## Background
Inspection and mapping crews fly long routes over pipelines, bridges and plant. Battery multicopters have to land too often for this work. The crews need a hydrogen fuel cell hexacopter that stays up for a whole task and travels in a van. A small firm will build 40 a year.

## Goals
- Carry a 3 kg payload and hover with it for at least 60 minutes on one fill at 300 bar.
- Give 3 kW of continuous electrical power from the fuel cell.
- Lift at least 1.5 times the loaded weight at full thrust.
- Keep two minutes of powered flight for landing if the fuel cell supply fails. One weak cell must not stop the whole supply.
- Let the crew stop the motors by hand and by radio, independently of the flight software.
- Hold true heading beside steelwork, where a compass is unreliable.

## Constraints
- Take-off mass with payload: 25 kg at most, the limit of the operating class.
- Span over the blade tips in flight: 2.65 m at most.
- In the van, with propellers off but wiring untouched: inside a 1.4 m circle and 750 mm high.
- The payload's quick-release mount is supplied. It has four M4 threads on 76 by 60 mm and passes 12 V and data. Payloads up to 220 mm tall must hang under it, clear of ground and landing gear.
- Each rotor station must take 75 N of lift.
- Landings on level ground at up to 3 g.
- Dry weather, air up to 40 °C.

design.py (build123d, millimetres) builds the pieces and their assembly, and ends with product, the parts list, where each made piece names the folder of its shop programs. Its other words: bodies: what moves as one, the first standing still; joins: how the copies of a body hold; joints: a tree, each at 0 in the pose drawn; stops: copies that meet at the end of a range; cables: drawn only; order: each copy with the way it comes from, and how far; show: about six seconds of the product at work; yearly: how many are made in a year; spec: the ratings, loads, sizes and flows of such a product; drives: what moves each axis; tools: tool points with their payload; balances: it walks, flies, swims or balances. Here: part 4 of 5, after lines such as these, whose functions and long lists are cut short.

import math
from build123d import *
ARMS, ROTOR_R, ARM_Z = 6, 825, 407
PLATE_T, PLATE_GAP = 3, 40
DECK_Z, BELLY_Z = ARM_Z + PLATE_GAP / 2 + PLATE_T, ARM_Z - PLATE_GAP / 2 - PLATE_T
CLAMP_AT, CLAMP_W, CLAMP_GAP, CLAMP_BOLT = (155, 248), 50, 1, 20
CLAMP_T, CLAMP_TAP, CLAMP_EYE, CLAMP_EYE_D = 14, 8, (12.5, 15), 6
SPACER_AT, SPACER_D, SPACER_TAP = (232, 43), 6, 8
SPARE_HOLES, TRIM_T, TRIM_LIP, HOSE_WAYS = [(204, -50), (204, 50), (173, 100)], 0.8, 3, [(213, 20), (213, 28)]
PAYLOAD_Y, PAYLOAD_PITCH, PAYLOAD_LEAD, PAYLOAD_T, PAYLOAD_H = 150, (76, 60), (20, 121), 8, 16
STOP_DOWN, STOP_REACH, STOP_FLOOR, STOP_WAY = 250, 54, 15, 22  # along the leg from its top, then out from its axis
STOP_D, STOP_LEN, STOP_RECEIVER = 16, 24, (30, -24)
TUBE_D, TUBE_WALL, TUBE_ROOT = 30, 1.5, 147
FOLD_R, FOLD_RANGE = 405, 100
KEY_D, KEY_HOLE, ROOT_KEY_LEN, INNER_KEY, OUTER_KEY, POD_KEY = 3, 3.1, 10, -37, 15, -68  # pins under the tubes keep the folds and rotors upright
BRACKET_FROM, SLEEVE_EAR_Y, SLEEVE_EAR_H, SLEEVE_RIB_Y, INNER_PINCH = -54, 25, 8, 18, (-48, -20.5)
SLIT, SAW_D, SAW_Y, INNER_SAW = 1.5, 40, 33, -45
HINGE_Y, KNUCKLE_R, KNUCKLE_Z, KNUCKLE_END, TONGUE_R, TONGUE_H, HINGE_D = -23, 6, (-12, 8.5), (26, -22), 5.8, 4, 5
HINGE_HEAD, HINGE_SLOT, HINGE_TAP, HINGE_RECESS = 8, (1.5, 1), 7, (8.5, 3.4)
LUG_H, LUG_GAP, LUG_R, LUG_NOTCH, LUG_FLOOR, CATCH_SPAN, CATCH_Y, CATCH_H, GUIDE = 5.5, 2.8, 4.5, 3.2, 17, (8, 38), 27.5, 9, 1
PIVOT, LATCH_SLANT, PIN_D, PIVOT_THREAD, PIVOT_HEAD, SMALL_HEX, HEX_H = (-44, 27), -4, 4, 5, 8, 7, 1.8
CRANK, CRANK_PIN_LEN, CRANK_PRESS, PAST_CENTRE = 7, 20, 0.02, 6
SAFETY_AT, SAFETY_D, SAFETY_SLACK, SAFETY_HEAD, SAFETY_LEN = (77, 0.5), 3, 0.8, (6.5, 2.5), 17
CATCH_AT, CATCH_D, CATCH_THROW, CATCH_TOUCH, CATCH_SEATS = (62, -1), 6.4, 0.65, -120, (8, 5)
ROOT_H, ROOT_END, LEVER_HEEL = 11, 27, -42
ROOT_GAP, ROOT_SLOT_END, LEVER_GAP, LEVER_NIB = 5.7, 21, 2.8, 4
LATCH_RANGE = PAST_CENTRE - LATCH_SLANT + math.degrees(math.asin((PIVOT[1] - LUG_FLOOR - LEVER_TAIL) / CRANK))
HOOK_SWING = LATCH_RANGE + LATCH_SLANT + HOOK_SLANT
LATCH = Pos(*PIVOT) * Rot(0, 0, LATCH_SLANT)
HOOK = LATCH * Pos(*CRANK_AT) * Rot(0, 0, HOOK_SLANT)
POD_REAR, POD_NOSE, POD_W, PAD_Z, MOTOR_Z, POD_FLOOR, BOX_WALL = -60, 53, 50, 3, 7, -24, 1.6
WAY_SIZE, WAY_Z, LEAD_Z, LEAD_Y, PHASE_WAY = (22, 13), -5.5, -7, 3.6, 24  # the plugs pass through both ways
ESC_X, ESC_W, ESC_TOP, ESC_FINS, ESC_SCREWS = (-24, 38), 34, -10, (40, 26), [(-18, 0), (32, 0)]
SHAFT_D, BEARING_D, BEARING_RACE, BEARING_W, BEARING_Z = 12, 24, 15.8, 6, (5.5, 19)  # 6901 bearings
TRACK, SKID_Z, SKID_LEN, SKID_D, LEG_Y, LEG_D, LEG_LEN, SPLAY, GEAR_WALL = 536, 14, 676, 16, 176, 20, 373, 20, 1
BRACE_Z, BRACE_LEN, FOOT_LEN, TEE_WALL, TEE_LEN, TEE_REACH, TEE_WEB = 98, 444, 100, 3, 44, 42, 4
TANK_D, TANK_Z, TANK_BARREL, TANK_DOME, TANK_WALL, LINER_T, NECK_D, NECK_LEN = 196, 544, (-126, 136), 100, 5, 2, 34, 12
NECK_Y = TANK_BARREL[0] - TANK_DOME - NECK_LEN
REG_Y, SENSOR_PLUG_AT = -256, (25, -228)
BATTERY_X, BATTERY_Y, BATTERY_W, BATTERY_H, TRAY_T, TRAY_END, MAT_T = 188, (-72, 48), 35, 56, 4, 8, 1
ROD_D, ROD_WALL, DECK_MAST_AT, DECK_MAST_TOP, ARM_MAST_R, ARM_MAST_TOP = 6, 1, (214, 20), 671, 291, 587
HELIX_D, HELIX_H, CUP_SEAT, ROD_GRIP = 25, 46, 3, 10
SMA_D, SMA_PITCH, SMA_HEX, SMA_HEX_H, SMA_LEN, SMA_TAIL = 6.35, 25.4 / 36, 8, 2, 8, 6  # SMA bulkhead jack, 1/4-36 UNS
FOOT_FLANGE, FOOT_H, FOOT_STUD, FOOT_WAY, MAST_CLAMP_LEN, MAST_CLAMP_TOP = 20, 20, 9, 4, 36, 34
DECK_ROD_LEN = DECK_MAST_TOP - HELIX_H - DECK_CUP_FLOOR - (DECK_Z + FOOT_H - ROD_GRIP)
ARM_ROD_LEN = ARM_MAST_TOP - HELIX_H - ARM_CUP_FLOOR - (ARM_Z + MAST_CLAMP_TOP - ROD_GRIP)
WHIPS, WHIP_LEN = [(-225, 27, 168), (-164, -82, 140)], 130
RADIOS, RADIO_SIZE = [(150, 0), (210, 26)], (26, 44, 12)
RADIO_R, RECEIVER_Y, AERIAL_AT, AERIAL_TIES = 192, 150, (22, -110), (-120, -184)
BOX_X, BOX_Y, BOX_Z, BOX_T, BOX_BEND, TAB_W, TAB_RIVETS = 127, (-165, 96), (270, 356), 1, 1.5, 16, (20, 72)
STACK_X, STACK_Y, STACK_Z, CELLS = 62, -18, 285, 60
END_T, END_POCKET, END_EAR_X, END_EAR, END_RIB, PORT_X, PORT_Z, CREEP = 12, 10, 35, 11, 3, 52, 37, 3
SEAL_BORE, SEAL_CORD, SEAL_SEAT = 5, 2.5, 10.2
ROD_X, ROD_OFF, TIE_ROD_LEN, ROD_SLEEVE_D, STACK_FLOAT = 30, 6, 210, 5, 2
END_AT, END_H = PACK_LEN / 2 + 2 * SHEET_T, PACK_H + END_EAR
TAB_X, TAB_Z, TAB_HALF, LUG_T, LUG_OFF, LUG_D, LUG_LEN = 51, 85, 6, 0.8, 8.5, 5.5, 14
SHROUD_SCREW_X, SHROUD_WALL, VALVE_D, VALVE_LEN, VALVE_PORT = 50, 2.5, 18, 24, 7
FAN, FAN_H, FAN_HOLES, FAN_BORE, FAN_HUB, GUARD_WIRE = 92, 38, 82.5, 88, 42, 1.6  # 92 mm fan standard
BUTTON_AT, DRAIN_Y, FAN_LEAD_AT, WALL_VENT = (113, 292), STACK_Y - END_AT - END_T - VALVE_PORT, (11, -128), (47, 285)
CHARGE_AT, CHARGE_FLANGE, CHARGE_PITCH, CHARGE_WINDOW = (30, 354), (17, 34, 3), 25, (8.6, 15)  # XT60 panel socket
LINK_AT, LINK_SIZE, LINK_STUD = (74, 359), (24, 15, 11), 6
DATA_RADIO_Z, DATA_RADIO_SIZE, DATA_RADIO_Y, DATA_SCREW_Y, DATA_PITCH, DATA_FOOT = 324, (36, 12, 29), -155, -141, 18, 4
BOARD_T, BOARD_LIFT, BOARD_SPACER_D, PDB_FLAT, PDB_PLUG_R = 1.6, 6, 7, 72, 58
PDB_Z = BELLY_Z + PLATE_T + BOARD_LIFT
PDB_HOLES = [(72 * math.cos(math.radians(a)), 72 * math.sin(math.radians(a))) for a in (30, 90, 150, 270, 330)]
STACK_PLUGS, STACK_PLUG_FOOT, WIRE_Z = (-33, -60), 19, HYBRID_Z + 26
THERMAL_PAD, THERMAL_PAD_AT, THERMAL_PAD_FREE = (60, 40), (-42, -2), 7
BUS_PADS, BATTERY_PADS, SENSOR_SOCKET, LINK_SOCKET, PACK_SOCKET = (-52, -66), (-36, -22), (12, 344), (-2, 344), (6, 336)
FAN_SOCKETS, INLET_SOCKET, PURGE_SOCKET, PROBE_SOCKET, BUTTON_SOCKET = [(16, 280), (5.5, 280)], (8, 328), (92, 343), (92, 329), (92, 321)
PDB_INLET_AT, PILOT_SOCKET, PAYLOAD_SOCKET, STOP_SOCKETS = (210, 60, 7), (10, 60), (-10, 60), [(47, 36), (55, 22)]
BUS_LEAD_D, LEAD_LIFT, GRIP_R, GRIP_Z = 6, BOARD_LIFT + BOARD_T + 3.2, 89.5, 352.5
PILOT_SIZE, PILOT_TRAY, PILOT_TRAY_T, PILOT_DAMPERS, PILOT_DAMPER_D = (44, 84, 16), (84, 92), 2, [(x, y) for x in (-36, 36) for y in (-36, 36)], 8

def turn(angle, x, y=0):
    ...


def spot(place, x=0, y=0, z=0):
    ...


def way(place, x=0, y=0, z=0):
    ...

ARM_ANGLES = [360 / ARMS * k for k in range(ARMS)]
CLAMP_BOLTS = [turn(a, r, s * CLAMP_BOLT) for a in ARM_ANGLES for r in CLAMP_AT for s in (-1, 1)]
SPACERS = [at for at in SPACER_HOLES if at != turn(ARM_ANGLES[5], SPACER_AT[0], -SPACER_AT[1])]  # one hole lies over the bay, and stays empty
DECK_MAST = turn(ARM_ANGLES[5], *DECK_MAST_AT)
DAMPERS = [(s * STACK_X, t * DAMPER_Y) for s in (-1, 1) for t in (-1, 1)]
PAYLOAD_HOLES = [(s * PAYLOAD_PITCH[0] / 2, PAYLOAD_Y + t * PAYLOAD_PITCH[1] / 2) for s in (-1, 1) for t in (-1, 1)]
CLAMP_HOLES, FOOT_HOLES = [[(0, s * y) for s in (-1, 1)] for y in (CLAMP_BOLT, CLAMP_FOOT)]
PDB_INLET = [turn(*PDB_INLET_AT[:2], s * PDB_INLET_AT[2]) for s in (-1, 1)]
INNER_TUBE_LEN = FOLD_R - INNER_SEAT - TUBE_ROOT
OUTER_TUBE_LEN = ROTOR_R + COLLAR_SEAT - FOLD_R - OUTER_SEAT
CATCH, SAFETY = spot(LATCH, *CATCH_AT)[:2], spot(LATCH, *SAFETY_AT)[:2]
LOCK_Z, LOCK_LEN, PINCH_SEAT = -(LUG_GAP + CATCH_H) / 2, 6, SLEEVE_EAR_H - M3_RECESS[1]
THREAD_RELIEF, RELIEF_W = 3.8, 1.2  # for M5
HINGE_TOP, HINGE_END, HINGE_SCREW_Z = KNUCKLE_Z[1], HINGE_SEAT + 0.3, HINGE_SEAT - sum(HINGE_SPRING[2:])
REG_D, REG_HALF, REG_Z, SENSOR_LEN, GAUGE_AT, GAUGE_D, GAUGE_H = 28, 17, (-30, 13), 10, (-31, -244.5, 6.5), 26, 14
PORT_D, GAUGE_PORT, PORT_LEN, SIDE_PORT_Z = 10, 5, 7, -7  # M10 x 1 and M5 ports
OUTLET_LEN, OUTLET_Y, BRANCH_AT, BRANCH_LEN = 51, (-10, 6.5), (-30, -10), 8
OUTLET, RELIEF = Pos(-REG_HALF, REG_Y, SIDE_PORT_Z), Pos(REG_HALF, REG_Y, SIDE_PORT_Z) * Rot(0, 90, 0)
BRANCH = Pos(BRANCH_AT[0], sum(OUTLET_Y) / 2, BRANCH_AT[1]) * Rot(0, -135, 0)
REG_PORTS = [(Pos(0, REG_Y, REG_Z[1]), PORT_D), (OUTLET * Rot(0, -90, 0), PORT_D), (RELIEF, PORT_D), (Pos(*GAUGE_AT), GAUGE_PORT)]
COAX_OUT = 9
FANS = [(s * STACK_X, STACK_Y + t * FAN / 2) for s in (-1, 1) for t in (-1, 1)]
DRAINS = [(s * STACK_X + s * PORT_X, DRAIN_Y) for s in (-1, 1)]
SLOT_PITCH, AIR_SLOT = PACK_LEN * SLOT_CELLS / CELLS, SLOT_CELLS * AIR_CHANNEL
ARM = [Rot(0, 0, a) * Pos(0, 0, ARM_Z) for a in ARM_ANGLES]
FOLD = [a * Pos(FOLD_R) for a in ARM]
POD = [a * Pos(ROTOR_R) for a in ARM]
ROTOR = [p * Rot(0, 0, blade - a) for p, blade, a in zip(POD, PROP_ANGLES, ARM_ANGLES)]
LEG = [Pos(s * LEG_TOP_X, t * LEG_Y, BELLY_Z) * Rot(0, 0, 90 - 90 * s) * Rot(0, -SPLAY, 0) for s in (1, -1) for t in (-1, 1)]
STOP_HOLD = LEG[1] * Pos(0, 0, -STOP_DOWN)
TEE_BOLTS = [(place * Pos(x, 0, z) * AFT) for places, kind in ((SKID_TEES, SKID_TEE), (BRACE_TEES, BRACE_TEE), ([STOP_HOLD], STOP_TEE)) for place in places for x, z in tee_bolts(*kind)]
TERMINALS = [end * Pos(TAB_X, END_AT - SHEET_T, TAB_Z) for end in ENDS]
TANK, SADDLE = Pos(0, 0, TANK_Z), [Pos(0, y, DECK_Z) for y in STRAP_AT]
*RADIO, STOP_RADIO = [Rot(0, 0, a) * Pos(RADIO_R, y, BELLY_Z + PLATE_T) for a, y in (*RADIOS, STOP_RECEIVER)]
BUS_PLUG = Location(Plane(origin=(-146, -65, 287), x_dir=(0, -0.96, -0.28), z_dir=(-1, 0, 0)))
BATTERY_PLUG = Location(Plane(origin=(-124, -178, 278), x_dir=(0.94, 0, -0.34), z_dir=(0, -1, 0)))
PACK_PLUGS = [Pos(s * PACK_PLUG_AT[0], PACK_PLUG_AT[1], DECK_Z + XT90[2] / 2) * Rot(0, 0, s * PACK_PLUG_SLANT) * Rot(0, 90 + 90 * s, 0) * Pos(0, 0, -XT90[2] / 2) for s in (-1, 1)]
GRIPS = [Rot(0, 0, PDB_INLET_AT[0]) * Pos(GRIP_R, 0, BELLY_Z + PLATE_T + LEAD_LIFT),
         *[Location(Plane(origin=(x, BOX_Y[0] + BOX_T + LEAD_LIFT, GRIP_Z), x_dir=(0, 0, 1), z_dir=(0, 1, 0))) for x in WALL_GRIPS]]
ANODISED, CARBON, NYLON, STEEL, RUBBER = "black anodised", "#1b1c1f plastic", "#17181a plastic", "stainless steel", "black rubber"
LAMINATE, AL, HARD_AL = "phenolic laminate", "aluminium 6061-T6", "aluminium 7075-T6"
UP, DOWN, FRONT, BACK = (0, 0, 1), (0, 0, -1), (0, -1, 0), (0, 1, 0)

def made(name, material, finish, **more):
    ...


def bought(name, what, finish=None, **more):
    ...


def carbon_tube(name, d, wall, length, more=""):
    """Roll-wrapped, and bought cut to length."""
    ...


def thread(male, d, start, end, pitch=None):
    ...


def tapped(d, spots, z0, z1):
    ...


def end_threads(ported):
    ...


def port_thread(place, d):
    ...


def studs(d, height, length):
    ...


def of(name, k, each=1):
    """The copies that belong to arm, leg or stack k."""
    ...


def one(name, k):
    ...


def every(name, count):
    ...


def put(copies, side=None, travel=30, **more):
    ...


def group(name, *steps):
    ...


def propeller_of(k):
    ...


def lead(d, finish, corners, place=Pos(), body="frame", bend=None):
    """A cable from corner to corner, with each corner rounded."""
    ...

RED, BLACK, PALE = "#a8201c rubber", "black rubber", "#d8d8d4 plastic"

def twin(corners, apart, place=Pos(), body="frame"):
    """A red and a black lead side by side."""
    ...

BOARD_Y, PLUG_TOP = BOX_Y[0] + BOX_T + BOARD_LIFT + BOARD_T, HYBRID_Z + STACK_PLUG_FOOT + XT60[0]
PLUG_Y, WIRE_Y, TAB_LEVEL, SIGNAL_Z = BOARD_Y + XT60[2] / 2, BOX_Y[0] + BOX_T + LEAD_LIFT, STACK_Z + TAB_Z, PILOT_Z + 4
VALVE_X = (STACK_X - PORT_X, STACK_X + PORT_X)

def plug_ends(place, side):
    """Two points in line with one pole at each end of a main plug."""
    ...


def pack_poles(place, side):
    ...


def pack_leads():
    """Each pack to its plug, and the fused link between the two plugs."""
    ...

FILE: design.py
def power_leads():
    leads, low = pack_leads(), BELLY_Z + PLATE_T + LEAD_LIFT
    for j, (finish, side) in enumerate(((RED, 1), (BLACK, -1))):
        a, b, c, d = plug_ends(BUS_PLUG, -side)
        x, (u, v) = BUS_PADS[j], turn(PDB_INLET_AT[0], 132, -side * PDB_INLET_AT[2])
        leads += [lead(BUS_LEAD_D, finish, [(x, WIRE_Y, WIRE_Z), (x, WIRE_Y, 379), (x - 18, -191, 379), (x - 32, -190, 313 + 12 * j), (-140, -183 + 9 * j, 311 + 12 * j),
                                   (c[0], -164 + 8 * j, 294 + 8 * j), (c[0], -164 + 8 * j, d[2] - 9 + 3 * j), c]),
                  lead(BUS_LEAD_D, finish, [b, a, (a[0], -46 - 16 * j, 366), (u, v, 368), (u, v, low), (*PDB_INLET[j], low)])]
        a, b, c, d = plug_ends(BATTERY_PLUG, side)
        x = BATTERY_PADS[j]
        from_deck = ([(62, 40, 438), (126, 74, 448), (126, 74, 414), (55, 108, 414), (-60, 108, 414), (-132, 72, 410), (-138, 62, 365), (-148, 4, 290), (-148, 2, 238), (-141, -85, 258)],
                     [(-70, -48, 438), (-132, -82, 444), (-134, -85, 288)])[j]
        leads += [lead(5, finish, [*pack_poles(PACK_PLUGS[1 - j], side)[2:], *from_deck, (-141 + 7 * j, -150, a[2]), a, b]),
                  lead(BUS_LEAD_D, finish, [c, d, (x, -190, 300), (x, -190, 379), (x, WIRE_Y, 379), (x, WIRE_Y, WIRE_Z)])]
        # The charge socket's leads lie between the wall and the board, and are soldered to the backs of the battery's pads
        y, z = BOX_Y[0] + BOX_T + BOARD_LIFT / 2, WIRE_Z + 2.5 * (1 + side)
        leads.append(lead(4, finish, [(CHARGE_AT[0] - CHARGE_WINDOW[0] / 2, y, CHARGE_AT[1] + side * LEAD_Y), (14, y, CHARGE_AT[1] + side * LEAD_Y), (-6, y, z), (x, y + 1, z)]))
    left, right = [-x for x in STACK_PLUGS]
    drop = lambda x, z: [(x, PLUG_Y, z), (x, PLUG_Y, PLUG_TOP)]
    lugs = [[spot(place, -LUG_OFF, y) for y in (LUG_LEN, LUG_LEN + 18)] for place in TERMINALS]
    rear = lugs[1][1][1]
    return leads + [
        lead(4, RED, [lugs[0][0], (lugs[0][0][0], -143, TAB_LEVEL), (0, -143, 377), *drop(left - LEAD_Y, 377)]),
        lead(4, BLACK, [*lugs[1], (7, rear, TAB_LEVEL), (7, 40, TAB_LEVEL), (-2, -60, 372), (-2, -137, 378), (20, -137, 379), *drop(left + LEAD_Y, 379)]),
        lead(4, RED, [*lugs[2], *drop(right - LEAD_Y, 377)]),
        lead(4, BLACK, [*lugs[3], (78, rear, 375), (78, -120, 375), *drop(right + LEAD_Y, 377)])]


def hoses():
    top, port = STACK_Z + PORT_Z + 14, STACK_Z + PORT_Z - 14
    (x1, y1), (x2, y2) = [turn(ARM_ANGLES[4], *at) for at in HOSE_WAYS]
    long, short = [spot(TANK * OUTLET, -OUTLET_LEN - out) for out in (0, 16)], [spot(TANK * OUTLET * BRANCH, z=BRANCH_LEN + out) for out in (0, 10)]
    return [lead(6, PALE, [*long, (-100, -228, 490), (x1, y1, 440), (x1, y1, 406), (-25, -176, 406), (VALVE_X[0], DRAIN_Y, 406), (VALVE_X[0], DRAIN_Y, top)], bend=40),
            lead(6, PALE, [*short, (-74, -226, 466), (x2, y2, 440), (x2, y2, 399), (-VALVE_X[0], DRAIN_Y, 399), (-VALVE_X[0], DRAIN_Y, top)], bend=30),
            *[lead(6, PALE, [(x, y, port), (x, y, BOX_Z[0] - 12)]) for x, y in DRAINS]]


def signal_leads():
    valve_end, valve_z, radio_top = STACK_Y - END_AT - END_T - VALVE_LEN, STACK_Z + PORT_Z, BELLY_Z + PLATE_T + RADIO_SIZE[2]
    into = lambda socket, s=1: [(s * socket[0], BOARD_Y + 9, socket[1]), (s * socket[0], BOARD_Y, socket[1])]
    leads, under, probe_y = [], BOX_Z[0] - 10, STACK_Y - 4.5 * SLOT_PITCH + AIR_SLOT / 2 - 0.75
    for (x, y), s, t, socket in zip(FANS, (-1, -1, 1, 1), 2 * (1, -1), 2 * FAN_SOCKETS):
        lane = s * (FAN_LEAD_AT[0] + 1.4 * t)
        leads.append(lead(2.5, BLACK, [(x - s * FAN / 2, y, under), (lane, y - 10, under), (lane, FAN_LEAD_AT[1], under), (lane, FAN_LEAD_AT[1], socket[1]), *into(socket, s)]))
    # Each stack's thermistor lies at the outlet end of an air channel
    for s in (-1, 1):
        leads += [*twin([(s * VALVE_X[0], valve_end, valve_z), (s * VALVE_X[0], valve_end - 6, valve_z), *into(INLET_SOCKET, s)], (1, 0, 0)),
                  *twin([(s * VALVE_X[1], valve_end, valve_z), (s * VALVE_X[1], valve_end - 6, valve_z), *into(PURGE_SOCKET, s)], (0, 0, 0.8)),
                  lead(1.5, BLACK, [(s * 86, probe_y, STACK_Z + 5), (s * 86, probe_y, 376), (s * 86, -136, 376), (s * 86, -136, PROBE_SOCKET[1]), *into(PROBE_SOCKET, s)])]
    for s, way_down in ((-1, [(-152, 10, 450), (-150, -40, 440), (-120, -66, 440), (-120, -66, 409)]), (1, [(116, 60, 444), (116, 60, 409), (100, -20, 409)])):
        leads.append(lead(2, PALE, [(s * BATTERY_X, BATTERY_Y[1], 462), (s * BATTERY_X, 60, 462), (s * 162, 60, 462), *way_down, (s * 50, -95, 409), (s * 20, -142, 409), (s * 20, -142, PACK_SOCKET[1]),
                                    into(PACK_SOCKET, s)[1]]))
    (x, y), (u, v), link_y, data_half = DECK_MAST, SENSOR_PLUG_AT, BOX_Y[0] - LINK_SIZE[2] / 2, DATA_RADIO_SIZE[2] / 2
    radios, board_top, jack = [spot(place)[:2] for place in RADIO], PDB_Z + BOARD_T, ARM_MAST_TOP - HELIX_H - SMA_TAIL
    leads += [
        lead(2, BLACK, [(BUTTON_AT[0], BOX_Y[0] + 19, BUTTON_AT[1]), (BUTTON_AT[0], -137, BUTTON_AT[1]), (BUTTON_SOCKET[0], -137, BUTTON_SOCKET[1]), into(BUTTON_SOCKET)[1]]),
        lead(5, "grey rubber", [(0, REG_Y, TANK_Z + REG_Z[0] - SENSOR_LEN), (0, REG_Y, 494), (u, v, 462), (u, v, DECK_Z + 20)]),
        lead(2.5, BLACK, [(u, v, DECK_Z - FOOT_STUD), (u, v, 408), (SENSOR_SOCKET[0], -146, 400), (SENSOR_SOCKET[0], -146, SENSOR_SOCKET[1]), into(SENSOR_SOCKET)[1]]),
        lead(2.5, PALE, [(LINK_AT[0], BOX_Y[0] + LINK_STUD, LINK_AT[1]), (LINK_AT[0], -138, LINK_AT[1]), (LINK_SOCKET[0], -138, LINK_SOCKET[1]), into(LINK_SOCKET)[1]]),
        lead(3, PALE, [(LINK_AT[0] + 8, link_y, LINK_AT[1] - LINK_SIZE[1] / 2), (LINK_AT[0] + 8, link_y, 340), (44, link_y, 340), (44, link_y, 380), (42, -146, 380), (38, -146, 416), (0, -70, SIGNAL_Z),
                       (0, -PILOT_SIZE[1] / 2, SIGNAL_Z)]),
        lead(2.5, RED, [(*PAYLOAD_SOCKET, board_top), (*PAYLOAD_SOCKET, 407), (PAYLOAD_LEAD[0] - 2, PAYLOAD_LEAD[1], 407), (PAYLOAD_LEAD[0] - 2, PAYLOAD_LEAD[1], BELLY_Z)]),
        lead(2.5, PALE, [(17, PILOT_SIZE[1] / 2, SIGNAL_Z), (17, 70, SIGNAL_Z), (PAYLOAD_LEAD[0] + 2, 100, 404), (PAYLOAD_LEAD[0] + 2, PAYLOAD_LEAD[1], 404), (PAYLOAD_LEAD[0] + 2, PAYLOAD_LEAD[1], BELLY_Z)]),
        lead(2.5, RED, [*[spot(STOP_HOLD, *at) for at in ((STOP_REACH - STOP_LEN, 0, 0), (STOP_WAY, 0, 0), (STOP_WAY, -20, 0), (4, -20, 34), (0, -12, 60), (0, -12, 170))],
                        (122, 96, 374), (122, 96, 396), (80, 56, 406), (*STOP_SOCKETS[0], 406), (*STOP_SOCKETS[0], board_top)]),
        lead(2.5, BLACK, [spot(STOP_RADIO, -RADIO_SIZE[0] / 2, 0, 6), spot(STOP_RADIO, -RADIO_SIZE[0] - 10, 0, 6), (88, 40, 406), (*STOP_SOCKETS[1], 406), (*STOP_SOCKETS[1], board_top)]),
        lead(3, RED, [(*PILOT_SOCKET, board_top), (*PILOT_SOCKET, SIGNAL_Z), (PILOT_SOCKET[0], PILOT_SIZE[1] / 2, SIGNAL_Z)]),
        lead(2.5, PALE, [(-8, RECEIVER_Y - 20, 394), (-8, 118, 394), (-8, 80, SIGNAL_Z), (-8, PILOT_SIZE[1] / 2, SIGNAL_Z)]),
        lead(1.8, BLACK, [(x, y, DECK_MAST_TOP - HELIX_H - SMA_TAIL), (x, y, 410), (136, -100, 412), (112, -20, 420), (104, 60, 420), (40, 115, 420), (20, RECEIVER_Y, 414), (20, RECEIVER_Y, 401)]),
        lead(1.8, BLACK, [(-ARM_MAST_R, 0, jack), (-ARM_MAST_R, 0, jack - 3.4), (-ARM_MAST_R - COAX_OUT, 0, jack - 9.4), (-ARM_MAST_R - COAX_OUT, 0, 452), (-ARM_MAST_R, 20, 430), (-264, 35, 415), (-165, 35, 418),
                          (-110, 50, 424), (-42, 112, 424), (-20, RECEIVER_Y, 414), (-20, RECEIVER_Y, 401)]),
        lead(1.8, BLACK, [(138, DATA_RADIO_Y, DATA_RADIO_Z - data_half), (138, DATA_RADIO_Y, 303), (154, -156, 288), (167, -158, 254), (182, -159, 229),
                          *[spot(LEG[0], *at) for at in ((4, 17, -194), (22, 14, -194), (22, 14, -56), (AERIAL_AT[0] + 6, 0, -56), (AERIAL_AT[0], 0, -90), (AERIAL_AT[0], 0, AERIAL_AT[1] + 8))]]),
        lead(2, PALE, [(134, -152, DATA_RADIO_Z + data_half), (134, -152, 348), (132, -84, 366), (132, -84, 416), (60, -35, SIGNAL_Z), (PILOT_SIZE[0] / 2, -13, SIGNAL_Z)])]
    leads += [lead(2, BLACK, [(x, y, BELLY_Z + FOOT_STUD), (x, y, 410), (*radio, 410), (*radio, radio_top)]) for (x, y, _), radio in zip(WHIPS, radios)]
    return leads + [lead(2, PALE, [(RADIO_R - RADIO_SIZE[0] / 2, y, 393), (168, y, 393), (140, y, 418), (70, 0, SIGNAL_Z), (PILOT_SIZE[0] / 2 / math.cos(math.radians(30)), 0, SIGNAL_Z)], Rot(0, 0, a)) for a, y in RADIOS]


def arm_steps(k):
    """The rotor is balanced on its shaft to G6.3, with epoxy in the bell's pockets, before it goes in."""
    out, inward, latch_side = way(ARM[k], 1), way(ARM[k], -1), way(FOLD[k] * HOOK, 0, 1)
    outer, inner, liners = of("Bearing outer ring", k, 2), of("Bearing inner ring", k, 2), of("Fold liner", k, 2)
    return [
        group(f"rotor {k + 1}", put(one("Bell", k)), put(one("Motor shaft", k), UP, 45), put(one("Magnet ring", k), DOWN)),
        group(f"wound stator {k + 1}", put([one("Stator", k), one("Winding", k)])),
        group(f"motor {k + 1}", put(one("Stator base", k)), put([outer[1], inner[1]], DOWN), put(one("Bearing spacer", k), DOWN), put(one("Inner spacer", k), DOWN), put([outer[0], inner[0]], DOWN),
              put(f"@wound stator {k + 1}", UP), put(f"@rotor {k + 1}", UP, 40), put(one("Shaft shim", k), DOWN, 10), put(one("Shaft clip", k), way(ROTOR[k], -1), 20)),
        group(f"controller {k + 1}", put(one("Controller box", k)), put(one("Lamp", k), path=[way(ARM[k], -2), (0, 0, 30)]), put(one("Speed controller", k), UP, 40), put(of("Controller screw", k, 2), DOWN, 10),
              put(one("Phase plug", k), UP, 20)),
        group(f"pod {k + 1}", put(one("Motor mount", k)), put(f"@motor {k + 1}", UP), put(of("Motor screw", k, 4), DOWN, 15), put(f"@controller {k + 1}", DOWN), put(of("Box screw", k, 4), DOWN)),
        group(f"fork {k + 1}", put(one("Outer sleeve", k)), put(liners[1], inward, 15), put(one("Catch", k), DOWN), put(one("Catch screw", k), inward, 20)),
        group(f"latch {k + 1}", put(one("Latch lever", k)), put(one("Latch hook", k), way(FOLD[k] * LATCH, 0, -1), 20), put(one("Crank pin", k), UP, 25)),
        *[group(f"foot {j + 1}", put(one("Lower clamp", j)), put(one("Root dowel", j), DOWN, 12)) for j in (2 * k, 2 * k + 1)],
        group(f"arm {k + 1}", put(one("Inner sleeve", k)), put(of("Hinge bush", k, 2)[0], UP, 20), put(of("Hinge bush", k, 2)[1], DOWN, 20), put(liners[0], out, 15),
              put(f"@fork {k + 1}", out), put(one("Hinge pin", k), UP, 40), *[put(one(name, k), DOWN, 15) for name in ("Hinge spring", "Hinge screw")],
              put(f"@latch {k + 1}", latch_side), put(of("Lever pivot", k, 2)[0], UP, 15), put(of("Lever pivot", k, 2)[1], DOWN, 15), put(one("Safety pin", k), UP, 35),
              put(one("Inner tube", k), inward, 55), put(one("Outer tube", k), out, 55), put(f"@pod {k + 1}", out, 45), put(of("Tube pin", k, 3), DOWN, 10), put(one("Sleeve screw", k), UP, 25), put(of("Collar screw", k, 2), UP, 20),
              *([put("Mast clamp-1", inward, 170), put(of("Mast washer", 0, 2), UP, 5), put(every("Mast bolt", 2), UP, 20), put(of("Mast washer", 1, 2), DOWN, 10), put(every("Mast nut", 2), DOWN, 10)] if k == 3 else []),
              *[step for j in (2 * k, 2 * k + 1) for step in (put(f"@foot {j + 1}", DOWN, 20), put(one("Upper clamp", j), UP, 20), put(of("Root bolt", j, 2), DOWN))])]


def tee_steps(j):
    """Tees 0 to 3 are on the skids, 4 to 7 on the braces, and 8 holds the stop button."""
    head, tip = way(TEE_BOLTS[2 * j], 0, 0, 1), way(TEE_BOLTS[2 * j], 0, 0, -1)
    return [put(of("Tee washer", j, 2), head, 10), put(of("Tee bolt", j, 2), head, 20), put(of("Tee washer", j + len(TEE_BOLTS) // 2, 2), tip, 10), put(of("Tee nut", j, 2), tip, 10)]


def grip_steps(j):
    out, back = way(GRIPS[j], 0, 0, 1), way(GRIPS[j], 0, 0, -1)
    return [put(one("Grip screw", j), back), put(one("Grip base", j), out), put(one("Grip bar", j), out, 15), put(one("Grip washer", j), out, 10), put(one("Grip nut", j), out, 10)]


def trestle_steps(t):
    steps = [put(one("Brace", t))]
    for k in (t, t + 2):
        up, down = way(LEG[k], 0, 0, 1), way(LEG[k], 0, 0, -1)
        steps += [put(one("Brace tee", k), (1 if k < 2 else -1, 0, 0), 40), put(one("Leg", k), up, 140), *tee_steps(4 + k), put(one("Skid tee", k), down, 40),
                  *([put("Stop tee-1", up, 265), put("Stop button-1", way(LEG[k], 1), 40), *tee_steps(8)] if k == 1 else []),
                  put(one("Leg socket", k), up, 45), put(of("Leg screw", k, 2), way(LEG[k], 0, 1), 20)]
    return group(f"trestle {t + 1}", *steps)


def terminal_steps(j):
    out, back = way(TERMINALS[j], 0, 1), way(TERMINALS[j], 0, -1)
    return [put(one("Terminal screw", j), back, 15), put(one("Terminal lug", j), out, 15), put(one("Terminal nut", j), out, 15), put(one("Terminal boot", j), in_place="threaded")]


def stack_steps(s):
    """The nuts are drawn up until each spring pack is 7.7 high."""
    front, rear = 2 * s, 2 * s + 1
    return group(f"stack {s + 1}", put(one("Back plate", s)), put(of("Locating pin", rear, 2), FRONT), put(one("Insulator", rear), FRONT), put(one("Collector", rear), FRONT), put(one("Cell pack", s), FRONT),
                 put(of("Tie rod", s, 4), FRONT, 220), put(of("Rod sleeve", s, 4), FRONT, 190),
                 put(of("Locating pin", front, 2), FRONT), put(one("Collector", front), FRONT), put(one("Insulator", front), FRONT), put(of("Port seal", s, 2), FRONT), put(one("Port plate", s), FRONT),
                 put(of("Tie washer", front, 4), FRONT, 15), put(of("Tie nut", front, 4), FRONT, 15), put(of("Tie washer", rear, 4), BACK, 20), put(of("Tie spring", s, 4), BACK, 20),
                 put(of("Spring washer", s, 4), BACK, 15), put(of("Tie nut", rear, 4), BACK, 15), *terminal_steps(front), *terminal_steps(rear),
                 put([one("Inlet valve", s), one("Purge valve", s)], FRONT, 15), put(one("Shroud", s), DOWN), put(of("Shroud screw", s, 4), DOWN))


def frame_steps():
    bolts, spacers, hangers, posts = len(CLAMP_BOLTS), len(SPACERS), len(DAMPERS), len(PDB_HOLES)
    return [
        trestle_steps(0), trestle_steps(1),
        group("gear", put("Skid-1"), put("@trestle 1", FRONT, 200), put("@trestle 2", BACK, 200), put("Skid-2", FRONT, 700), *[step for j in range(4) for step in tee_steps(j)],
              put(["Skid sleeve-1", "Skid sleeve-3"], FRONT, 110), put(["Skid sleeve-2", "Skid sleeve-4"], BACK, 110)),
        group("belly", put("Bottom plate-1"), put(every("Plate spacer", spacers), UP), put(every("Belly screw", spacers), DOWN, 12), put(of("Board spacer", 0, posts), UP), put("@distribution", UP),
              put(every("Board screw", posts), DOWN, 20), put(of("Board nut", 0, posts), UP, 12), put([*of("Window trim", 0, 2), "Window trim-5"], in_place="threaded"), *grip_steps(0),
              put([*every("Radio", 2), "Satellite receiver-1", "Stop receiver-1"], UP), put(every("Whip aerial", 2), DOWN, 15), put(every("Aerial nut", 2), UP, 12),
              put("Payload mount-1", DOWN), put(every("Payload screw", 4), UP, 15)),
        *[group(f"saddle {j + 1}", put(one("Saddle", j)), put(of("Saddle insert", j, 4), DOWN, 12), put(one("Saddle pad", j), UP)) for j in range(2)],
        group("deck", put("Top plate-1"), put(["@saddle 1"], UP), put(["@saddle 2"], UP), put(every("Saddle screw", 8), DOWN, 15), put(every("Battery tray", 2), UP), put(every("Tray screw", 4), UP, 20),
              put(every("Tray nut", 4), DOWN, 10), put(every("Stop insert", 2), FRONT, 10), put(every("Stop screw", 2), FRONT, 10), put(["Mast foot-1", "Sensor plug-1"], UP, 15), put(every("Panel nut", 2), DOWN, 12),
              put("@pilot", DOWN), put(of("Pilot nut", 1, 4), UP, 12), put([*of("Window trim", 1, 2), "Eye trim-1"], in_place="threaded")),
        stack_steps(0), stack_steps(1),
        group("module", put("Housing-1"), put(of("Clinch nut", 0, 2), BACK, 10), put(of("Clinch nut", 1, 2), (-1, 0, 0), 10),
              put(of("Rivet", 0, 4), (-1, 0, 0), 10), put(of("Rivet", 1, 4), (1, 0, 0), 10), put(every("Grommet", 4), DOWN, 10),
              put(["Start button-1", "Link plug-1", "Charge socket-1"], FRONT), put(every("Button nut", 2), BACK, 100), put(of("Panel screw", 0, 2), FRONT, 15), put(every("Wall screw", posts), FRONT, 20),
              put(of("Board spacer", 1, posts), BACK, 20), put("Thermal pad-1", BACK, 20), put("@hybrid", BACK, 20), put(of("Board nut", 1, posts), BACK, 15), *grip_steps(1), *grip_steps(2),
              put("@stack 1", UP, 100), put("@stack 2", UP, 100),
              *[step for j in range(4) for step in (put([one("Fan frame", j), one("Fan rotor", j)], DOWN), put(one("Fan guard", j), DOWN), put(of("Fan screw", j, 2), DOWN, 55))],
              put("@rail 1", UP), put("@rail 2", UP), put(every("Rail bush", 2), UP, 10), put(every("Rail screw", 4), UP), put(of("Module damper", 0, hangers), UP)),
        put("@gear"), put("@belly", UP), put(every("Socket screw", 16), UP, 15),
        *[step for k in range(ARMS) for step in (put(f"@arm {k + 1}", UP, 60), put(of("Foot screw", k, 4), DOWN, 15))],
        put("@module", path=[(0, 0, -36), (0, 450, 0)]), put(of("Module damper", 1, hangers), UP), put(every("Damper nut", hangers), UP),
        put("@deck", UP, 40), put(every("Root screw", bolts), UP, 15), put(every("Deck screw", spacers), UP, 12),
        put(every("Battery mat", 2), UP, 50), put(every("Battery", 2), UP, 50), put(every("Battery tie", 4), in_place="tied"), put([*every("Pack plug", 2), "Battery fuse-1"], UP), put("Main plug-1", (-1, 0, 0)), put("Main plug-2", FRONT),
        put(["Deck mast-1", "Arm mast-1"], UP, 15), put(["Deck cup-1", "Arm cup-1"], UP), put(every("Aerial jack", 2), UP, 10), put(every("Helix aerial", 2), UP, 12),
        put(["Leg aerial-1", "Data radio-1"], (1, 0, 0)), put(of("Panel screw", 1, 2), (1, 0, 0), 15), put(every("Leg tie", 2), in_place="tied"),
        put("@cylinder", UP, 150), put(every("Strap", 2), in_place="threaded"),
        put([propeller_of(k) for k in range(ARMS)], UP), put(every("Hub cap", ARMS), UP, 10), put(every("Hub screw", 4 * ARMS), UP, 25)]

SMALL_GROUPS = [
    group("distribution", put("Distribution board-1"), put(every("Arm plug", ARMS), UP, 10)),
    group("hybrid", put("Hybrid board-1"), put(every("Stack plug", 2), BACK, 10)),
    group("pilot", put("Pilot tray-1"), put(every("Pilot damper", 4), UP, 12), put(of("Pilot nut", 0, 4), DOWN, 12), put("Flight controller-1", UP)),
    *[group(f"rail {s + 1}", put(one("Support rail", s)), put(of("Hanger bolt", s, 2), DOWN, 35), put(of("Hanger washer", s, 2), UP), put(of("Hanger nut", s, 2), UP)) for s in range(2)],
    group("regulator", put("Regulator-1"), put("Long outlet-1", (-1, 0, 0), 15), put("Short outlet-1", way(BRANCH, 0, 0, 1), 15), put("Gauge-1", UP, 15), put("Fill coupling-1", UP, 15),
          put("Relief valve-1", (1, 0, 0), 15)),
    group("cylinder", put("Cylinder-1"), put("@regulator", FRONT, 25))]


def arm_bodies(k):
    n = k + 1
    counts = {"Outer sleeve": 1, "Outer tube": 1, "Hinge pin": 1, "Hinge spring": 1, "Hinge screw": 1, "Catch": 1, "Catch screw": 1, "Motor mount": 1, "Collar screw": 2, "Controller box": 1, "Box screw": 4, "Speed controller": 1, "Controller screw": 2, "Lamp": 1,
              "Stator base": 1, "Motor screw": 4, "Stator": 1, "Winding": 1, "Bearing outer ring": 2, "Bearing spacer": 1, "Phase plug": 1}
    turning = {"Bearing inner ring": 2, "Inner spacer": 1, "Motor shaft": 1, "Shaft shim": 1, "Shaft clip": 1, "Bell": 1, "Magnet ring": 1, "Hub cap": 1, "Hub screw": 4}
    return {f"arm {n}": [c for name, each in counts.items() for c in of(name, k, each)] + of("Fold liner", k, 2)[1:] + of("Tube pin", k, 3)[1:],
            f"rotor {n}": [c for name, each in turning.items() for c in of(name, k, each)] + [propeller_of(k)],
            f"lever {n}": [one("Latch lever", k), one("Crank pin", k), *of("Lever pivot", k, 2)], f"hook {n}": [one("Latch hook", k)], f"safety pin {n}": [one("Safety pin", k)]}


def arm_joins(k):
    """The fork also shuts the bushes in. The outer tube is bonded with structural epoxy over 39 mm, and pinned."""
    pairs = [("Inner tube", "Inner sleeve", "clamp"), ("Outer tube", "Outer sleeve", "glue"), ("Outer tube", "Motor mount", "clamp"),
             ("Crank pin", "Latch lever", "press"), ("Stator", "Stator base", "glue"), ("Magnet ring", "Bell", "glue"), ("Motor shaft", "Bell", "press"), ("Lamp", "Controller box", "glue"),
             ("Phase plug", "Speed controller", "solder")]
    twos = [("Hinge bush", "Inner sleeve", "press"), ("Bearing outer ring", "Stator base", "glue"), ("Bearing inner ring", "Motor shaft", "press")]
    sleeves = [one(name, k) for name in ("Inner sleeve", "Outer sleeve", "Motor mount")]
    return ([[one(a, k), one(b, k), how] for a, b, how in pairs] + [[c, one(b, k), how] for a, b, how in twos for c in of(a, k, 2)]
            + [[c, one("Inner tube", k), "clamp"] for half in ("Lower clamp", "Upper clamp") for c in of(half, k, 2)]
            + [[*pair, "press"] for pair in (*zip(of("Tube pin", k, 3), sleeves), *zip(of("Root dowel", k, 2), of("Lower clamp", k, 2)))]
            + [[*pair, "glue"] for pair in zip(of("Fold liner", k, 2), sleeves)])


SAFETY_LIFT, HOOK_LIFT = SAFETY_LEN + 3, 10


def arm_joints(k):
    """Before an arm folds, its propeller and the previous arm's are turned apart."""
    n, hand = k + 1, 1 if k % 2 else -1
    return [
        {"name": f"fold {n}", "type": "hinge", "on": "frame", "moves": f"arm {n}", "at": spot(FOLD[k], 0, HINGE_Y), "axis": DOWN, "range": [0, FOLD_RANGE],
         "after": {f"safety {n}": SAFETY_LIFT, f"latch {n}": LATCH_RANGE, f"rotor {n}": 8 * hand, f"rotor {k or ARMS}": 20 * hand}, "holds_by": [one("Latch hook", k), one("Catch", k)]},
        {"name": f"rotor {n}", "type": "hinge", "on": f"arm {n}", "moves": f"rotor {n}", "at": spot(POD[k], 0, 0, BEARING_Z[1]), "axis": UP if k % 2 else DOWN},
        {"name": f"latch {n}", "type": "hinge", "on": "frame", "moves": f"lever {n}", "at": spot(FOLD[k] * LATCH), "axis": UP, "range": [0, LATCH_RANGE],
         "after": {f"safety {n}": SAFETY_LIFT}, "holds_by": [one("Safety pin", k), one("Latch lever", k)]},
        {"name": f"hook {n}", "type": "hinge", "on": f"lever {n}", "moves": f"hook {n}", "at": spot(FOLD[k] * HOOK), "axis": UP, "range": [-HOOK_SWING, 0],
         "after": {f"safety {n}": SAFETY_LIFT, f"latch {n}": LATCH_RANGE}, "holds_by": "hand"},
        {"name": f"safety {n}", "type": "slide", "on": f"arm {n}", "moves": f"safety pin {n}", "at": spot(FOLD[k], *SAFETY), "axis": UP, "range": [0, SAFETY_LIFT], "comes_out": True}]


def all_arms(**values):
    return {f"{name} {k + 1}": value for name, value in values.items() for k in range(ARMS)}


MOTOR_KIT = "frameless outrunner kit 8010, 36 slots 42 poles, 120 rpm/V, 48 V 1100 W"
REGULATOR = "hydrogen regulator 300 to 0.5 bar, M18x1.5, with shut-off valve, excess-flow valve, pressure sensor and burst disc"
PORT_STUD = [thread(True, PORT_D, (0, 0, 0), (0, 0, -PORT_LEN), 1)]
REGULATOR_THREADS = [thread(True, 18, (0, NECK_Y, 0), (0, NECK_Y + 16, 0), 1.5), *[port_thread(place, d) for place, d in REG_PORTS]]
FAN_UNIT = "axial fan with brushless motor and PWM input, 92x92x38, 48 V (36 to 60 V) 28 W"
VALVE = "solenoid valve 12 V 2 W, normally shut, M5 with sealing ring and swivel banjo port"
PROPELLER = {"material": "carbon fibre", "grams": 105}

product = {
    "name": "Hydrogen fuel cell hexacopter",
    "yearly": 40,
    "pieces": {
        **made("Bottom plate", LAMINATE, CARBON), **made("Top plate", LAMINATE, CARBON), **made("Pilot tray", LAMINATE, CARBON),
        **made("Lower clamp", AL, ANODISED, threads=tapped(4, FOOT_HOLES, PLATE_GAP / 2, PLATE_GAP / 2 - CLAMP_TAP)),
        **made("Upper clamp", AL, ANODISED, threads=tapped(4, CLAMP_HOLES, CLAMP_GAP / 2, CLAMP_GAP / 2 + CLAMP_TAP) + tapped(4, CLAMP_HOLES, PLATE_GAP / 2, PLATE_GAP / 2 - CLAMP_TAP)),
        **made("Plate spacer", AL, ANODISED, threads=tapped(3, [(0, 0)], 0, SPACER_TAP) + tapped(3, [(0, 0)], PLATE_GAP, PLATE_GAP - SPACER_TAP)),
        **made("Inner sleeve", HARD_AL, ANODISED, threads=tapped(3, [INNER_PINCH], -SLIT / 2, -SLEEVE_EAR_H)),
        **made("Outer sleeve", HARD_AL, ANODISED, threads=[thread(False, 3, (CATCH_SPAN[0], CATCH[1], LOCK_Z), (CATCH[0] - CATCH_SEATS[0] / 2, CATCH[1], LOCK_Z))]),
        **made("Latch lever", HARD_AL, ANODISED, threads=[t for s in (-1, 1) for t in tapped(PIVOT_THREAD, [(0, 0)], s * ROOT_H, s * ROOT_GAP)]),
        **made("Latch hook", "stainless steel 420", STEEL), **made("Catch", "stainless steel 420", "blackened steel"), **made("Fold liner", "PA12", NYLON),
        **made("Hinge bush", "phosphor bronze", "bronze"), **made("Hinge pin", "stainless steel 420", STEEL, threads=tapped(3, [(0, 0)], HINGE_END, HINGE_END + HINGE_TAP)),
        **made("Lever pivot", "stainless steel 420", STEEL, threads=[thread(True, PIVOT_THREAD, (0, 0, ROOT_GAP), (0, 0, ROOT_H - RELIEF_W))]),
        **made("Motor mount", AL, ANODISED), **made("Controller box", "PA12", NYLON),
        **made("Stator base", AL, ANODISED), **made("Bell", AL, ANODISED), **made("Hub cap", AL, ANODISED), **made("Motor shaft", "stainless steel 420", STEEL),
        **made("Bearing spacer", AL, "aluminium"), **made("Inner spacer", AL, "aluminium"),
        **made("Leg socket", AL, ANODISED), **made("Skid tee", "PA12", NYLON), **made("Brace tee", "PA12", NYLON), **made("Stop tee", "PA12", NYLON), **made("Skid sleeve", "foam", "#2c2d2e rubber"),
        **made("Saddle", "PA12", NYLON), **made("Saddle pad", "rubber EPDM", RUBBER), **made("Battery tray", "PA12", NYLON), **made("Battery mat", "rubber NBR", RUBBER),
        **made("Mast foot", AL, "aluminium", threads=[thread(True, 8, (0, 0, -2), (0, 0, -FOOT_STUD), 0.75)]), **made("Mast clamp", "PA12", NYLON), **made("Deck cup", "PA12", NYLON), **made("Arm cup", "PA12", "#3a3b3d plastic"),
        **made("Distribution board", "FR4", "green plastic"), **made("Hybrid board", "FR4", "green plastic"), **made("Board spacer", "acetal (POM)", "white plastic"),
        **made("Grip base", "PA12", NYLON), **made("Grip bar", "PA12", NYLON),
        **made("Port plate", AL, ANODISED, threads=end_threads(True)), **made("Back plate", AL, ANODISED, threads=end_threads(False)),
        **made("Collector", "aluminium 5052-H32", "gold"), **made("Insulator", "acetal (POM)", "white plastic"), **made("Locating pin", "acetal (POM)", "white plastic"), **made("Shroud", "PA12", NYLON),
        **made("Housing", "aluminium 5052-H32", ANODISED), **made("Support rail", AL, ANODISED), **made("Rail bush", "phosphor bronze", "bronze"),
        **carbon_tube("Inner tube", TUBE_D, TUBE_WALL, INNER_TUBE_LEN, ", drilled"), **carbon_tube("Outer tube", TUBE_D, TUBE_WALL, OUTER_TUBE_LEN, ", drilled"), **carbon_tube("Leg", LEG_D, GEAR_WALL, LEG_LEN),
        **carbon_tube("Skid", SKID_D, GEAR_WALL, SKID_LEN), **carbon_tube("Brace", SKID_D, GEAR_WALL, BRACE_LEN),
        **carbon_tube("Deck mast", ROD_D, ROD_WALL, DECK_ROD_LEN), **carbon_tube("Arm mast", ROD_D, ROD_WALL, ARM_ROD_LEN),
        **bought("Propeller CW", "carbon propeller 29x10 inch, clockwise", "#74777f plastic", **PROPELLER),
        **bought("Propeller CCW", "carbon propeller 29x10 inch, anticlockwise", "#74777f plastic", **PROPELLER),
        **bought("Stator", MOTOR_KIT, "blackened steel", material="electrical steel", grams=100), **bought("Winding", MOTOR_KIT, "copper", material="copper", grams=50),
        **bought("Magnet ring", MOTOR_KIT, "black paint", material="steel", grams=95),
        **bought("Bearing outer ring", "BEARING 6901"), **bought("Bearing inner ring", "BEARING 6901"),
        **bought("Shaft shim", "shim washer DIN 988 12x18x0.5", STEEL, material="steel", grams=0.5), **bought("Shaft clip", "DIN6799 9"),
        **bought("Hinge spring", "disc springs DIN 2093 8x3.2x0.5, three nested, 1.7 high when free", "blackened steel", material="spring steel", grams=0.5),
        **bought("Hinge screw", "ISO7380 M3x8"), **bought("Sleeve screw", "ISO4762 M3x12", STEEL), **bought("Panel screw", "ISO7380 M3x8", STEEL), **bought("Clinch nut", "CLINCH M3"),
        **bought("Root dowel", f"ISO2338 {KEY_D}x{ROOT_KEY_LEN}"), **bought("Tube pin", "grooved pin with round head ISO 8746 3x5", STEEL, material="stainless steel", grams=0.5),
        **bought("Speed controller", "potted sensorless speed controller 18S 80 V 40 A with 100 V transistors and heat sink", ANODISED, material="aluminium", grams=60,
                 threads=tapped(3, ESC_SCREWS, POD_FLOOR + BOX_WALL, POD_FLOOR + BOX_WALL + 6)),
        **bought("Lamp", "LED navigation lamp 5 V 0.5 W", "#15151f plastic", grams=2),
        **bought("Safety pin", "ball-lock pin 3x15 with low button head", STEEL, material="stainless steel", grams=1.5),
        **bought("Crank pin", f"hardened dowel pin ISO 8734 {PIN_D}x{CRANK_PIN_LEN}", STEEL, material="stainless steel", grams=2),
        **bought("Port seal", f"ORING {SEAL_BORE}x{SEAL_CORD}", RUBBER, material="rubber EPDM"),
        **bought("Cylinder", "hydrogen cylinder type IV, 10 L 300 bar, M18x1.5", "#1d1e22 paint", material="carbon fibre", grams=3600, threads=[thread(False, 18, (0, NECK_Y, 0), (0, NECK_Y + 22, 0), 1.5)]),
        **bought("Regulator", REGULATOR, ANODISED, material="aluminium", grams=190, threads=REGULATOR_THREADS),
        **bought("Fill coupling", "hydrogen fill coupling 300 bar with check valve and dust cap, M10x1 with sealing ring", "#e4e4e2 paint", grams=30, threads=PORT_STUD),
        **bought("Relief valve", "thermal pressure relief device (TPRD) for hydrogen, 350 bar 110 C, nickel-plated, M10x1 with sealing ring", "nickel", material="brass", grams=20, threads=PORT_STUD),
        **bought("Gauge", "pressure gauge 26 mm, 400 bar, M5 with sealing ring", "#e4e4e2 paint", grams=30, threads=[thread(True, GAUGE_PORT, (0, 0, 0), (0, 0, -PORT_LEN))]),
        **bought("Long outlet", "swivel quick coupling for 6 mm hose with a branch port, M10x1 with sealing ring", "#e4e4e2 paint", grams=30,
                 threads=[thread(True, PORT_D, (0, 0, 0), (PORT_LEN, 0, 0), 1), port_thread(BRANCH, PORT_D)]),
        **bought("Short outlet", "push-in fitting for 6 mm hose, M10x1 with sealing ring", "#e4e4e2 paint", grams=8, threads=PORT_STUD),
        **bought("Sensor plug", "M8 panel connector with its plug", "black plastic", grams=9, threads=[thread(True, 8, (0, 0, 0), (0, 0, -FOOT_STUD), 0.75)]),
        **bought("Strap", "webbing strap 50 mm with cam buckle", "#232428 plastic", material="fabric", grams=55),
        **bought("Battery", "lithium polymer battery 5S 18.5 V 4000 mAh 45C with protection and thermistor", "#c9cdd0 plastic", grams=550),
        **bought("Battery fuse", "MIDI fuse 125 A 58 V in an in-line holder", "black plastic", grams=18),
        **bought("Battery tie", "cable tie 4.8 x 250", "black plastic", material="PA6", grams=1.6), **bought("Leg tie", "cable tie 4.8 x 120", "black plastic", material="PA6", grams=0.8),
        **bought("Helix aerial", "helical GNSS antenna 25 x 46 with SMA plug", "#222325 plastic", grams=18, threads=[thread(False, SMA_D, (0, 0, 0), (0, 0, SMA_LEN + 1), SMA_PITCH)]),
        **bought("Aerial jack", "SMA bulkhead jack on a 1.8 mm coaxial lead with MMCX plug", "gold", material="brass", grams=3, threads=[thread(True, SMA_D, (0, 0, 0), (0, 0, SMA_LEN), SMA_PITCH)]),
        **bought("Whip aerial", "whip antenna with knuckle and SMA bulkhead jack", "black plastic", grams=14, threads=[thread(True, SMA_D, (0, 0, 0), (0, 0, FOOT_STUD), SMA_PITCH)]),
        **bought("Aerial nut", "SMA nut 1/4-36 UNS", "gold", material="brass", grams=0.4, threads=[thread(False, SMA_D, (0, 0, 0), (0, 0, SMA_HEX_H), SMA_PITCH)]),
        **bought("Leg aerial", "dipole antenna 433 MHz", "black plastic", grams=18), **bought("Data radio", "radio modem 433 MHz 5 V 1 W in a flanged case", "grey plastic", grams=18),
        **bought("Charge socket", "XT60 panel socket 60 A with cap", "#d9822b plastic", grams=8),
        **bought("Link plug", "five-pole panel socket M8x0.75 with its angled, latching plug", "#b3261e plastic", grams=9, threads=[thread(True, 8, (0, 0, 0), (0, 0, -LINK_STUD), 0.75)]),
        **bought("Radio", "radio modem 5 V 1 W", "grey plastic", grams=18), **bought("Satellite receiver", "dual-antenna GNSS receiver 5 V 1 W", "grey plastic", grams=35),
        **bought("Flight controller", "flight controller 5 V 3 W with inertial sensors and barometer", "#2f4f46 plastic", grams=60),
        **bought("Pilot damper", "rubber bobbin mount 8x8 M3", RUBBER, grams=2, threads=studs(3, PILOT_DAMPER_D, 8)),
        **bought("Module damper", "half of a two-part through-bolt rubber mount 20 x 5, 70 Shore, with bonded steel top-hat sleeve for M4", RUBBER, grams=4.5),
        **bought("Payload mount", "quick-release gimbal mount for 3 kg, with 12 V and data contacts", ANODISED, material="aluminium", grams=95,
                 threads=tapped(4, [(x, y - PAYLOAD_Y) for x, y in PAYLOAD_HOLES], 0, -PAYLOAD_T)),
        **bought("Stop button", "latching mushroom stop switch 16 mm, 48 V 1 A", "#c0281e plastic", grams=14),
        **bought("Stop receiver", "remote stop receiver 868 MHz with inner antenna and latching contact, 5 V 0.3 W", "grey plastic", grams=15),
        # Each mated pair of plugs is one piece; its halves pull apart by hand
        **bought("Arm plug", "XT60 socket and plug 60 A", "#e8c83a plastic", grams=7), **bought("Stack plug", "XT60 socket and plug 60 A", "#d98a2b plastic", grams=7),
        **bought("Phase plug", "MR60 three-pole socket and plug 60 A", "#e8c83a plastic", grams=8),
        **bought("Pack plug", "XT90 in-line plug pair 90 A", "#e8d66a plastic", grams=15), **bought("Main plug", "QS8 anti-spark in-line plug pair 180 A", "#e8d66a plastic", grams=32),
        **bought("Cell pack", "open-cathode PEM fuel cell pack, 60 cells 41 V 1500 W, with thermistor", "#4a4c50 paint", grams=1750),
        **bought("Tie spring", "disc springs DIN 2093 12x4.2x0.6, four nests of three, 8.8 high when free", "blackened steel", material="spring steel", grams=5.5),
        **bought("Rod sleeve", f"PTFE heat-shrink sleeving, 5 x 4 x {2 * END_AT - STACK_FLOAT:g} when shrunk", "white plastic", material="PTFE", grams=2.2),
        **bought("Terminal lug", "right-angle crimp ring terminal M4, 6 mm2", "tin", material="copper", grams=2.5),
        **bought("Terminal boot", "terminal boot for an M4 lug", RUBBER, material="rubber silicone", grams=1.8),
        **bought("Inlet valve", VALVE, STEEL, grams=35, threads=[thread(True, 5, (0, 0, 0), (0, 0, -7))]),
        **bought("Purge valve", VALVE, STEEL, grams=35, threads=[thread(True, 5, (0, 0, 0), (0, 0, -7))]),
        **bought("Fan frame", FAN_UNIT, "grey plastic", grams=110), **bought("Fan rotor", FAN_UNIT, "black plastic", grams=60), **bought("Fan guard", "wire finger guard for a 92 mm fan", STEEL, material="steel", grams=16),
        **bought("Start button", "push button switch 8 mm, M8x0.75, 24 V 1 A", "black plastic", grams=4, threads=[thread(True, 8, (0, 0, 0), (0, 0, -FOOT_STUD), 0.75)]),
        **bought("Grommet", "rubber grommet 6 x 9 x 1", RUBBER, material="rubber", grams=0.4), **bought("Rivet", "RIVET 3x2"), **bought("Tie rod", f"ROD M4x{TIE_ROD_LEN}"), **bought("Fan screw", "TAPPING 3.5x50"),
        **bought("Window trim", "rubber edge trim for 3 mm panels, 240 long", RUBBER, material="rubber", grams=2.6), **bought("Eye trim", "rubber edge trim for 3 mm panels, 100 long", RUBBER, material="rubber", grams=1.2),
        **bought("Thermal pad", f"soft insulating thermal gap pad {THERMAL_PAD[0]} x {THERMAL_PAD[1]}, 3 W/mK, adhesive on one side, {THERMAL_PAD_FREE} thick when free", "grey rubber", material="rubber silicone", grams=47),
        **bought("Saddle insert", "INSERT M4x8"), **bought("Stop insert", "INSERT M4x6"),
        # Screws in tapped metal go in with medium thread-locker, which is no piece of its own
        **bought("Root bolt", "ISO4762 M4x16"), **bought("Root screw", "ISO7380 M4x10", STEEL), **bought("Box screw", "ISO4762 M3x10"), **bought("Catch screw", f"ISO4026 M3x{LOCK_LEN}"),
        **{name: {"bought": "ISO4762 M3x12"} for name in ("Collar screw", "Leg screw", "Shroud screw")},
        **bought("Tee bolt", "ISO4762 M3x14"), **bought("Mast bolt", "ISO4762 M3x14"), **bought("Wall screw", "ISO7380 M3x14", STEEL), **bought("Grip screw", "ISO7380 M3x25"),
        **{name: {"bought": "ISO7089 M3"} for name in ("Tee washer", "Mast washer", "Grip washer")},
        **bought("Deck screw", "ISO7380 M3x8", STEEL), **bought("Controller screw", "ISO7380 M3x6", STEEL), **bought("Board screw", "ISO7380 M3x16"),
        **bought("Stop screw", "ISO7380 M4x6", STEEL),  # it only fills a spare fixing point in the tray's end wall
        **{name: {"bought": "ISO7380 M4x10"} for name in ("Motor screw", "Socket screw", "Saddle screw", "Foot screw", "Payload screw", "Terminal screw")},
        **bought("Rail screw", "ISO7380 M4x12"), **bought("Hanger bolt", "ISO4017 M4x30"), **bought("Hanger nut", "ISO4032 M4"),
        **{name: {"bought": "ISO7089 M4"} for name in ("Tie washer", "Spring washer", "Hanger washer")},
        **bought("Belly screw", "ISO10642 M3x8"), **bought("Tray screw", "ISO10642 M3x12"), **bought("Hub screw", "ISO10642 M3x20"),
        **{name: {"bought": "ISO10511 M3"} for name in ("Grip nut", "Tee nut", "Tray nut", "Mast nut", "Pilot nut", "Board nut")},
        **{name: {"bought": "ISO10511 M4"} for name in ("Tie nut", "Damper nut", "Terminal nut")},
        **bought("Panel nut", "ISO4035 M8x0.75"), **bought("Button nut", "ISO4035 M8x0.75")},
    "bodies": {"frame": ["Bottom plate-1"], **{name: copies for k in range(ARMS) for name, copies in arm_bodies(k).items()}, **{f"fan {j + 1}": [one("Fan rotor", j)] for j in range(4)}},
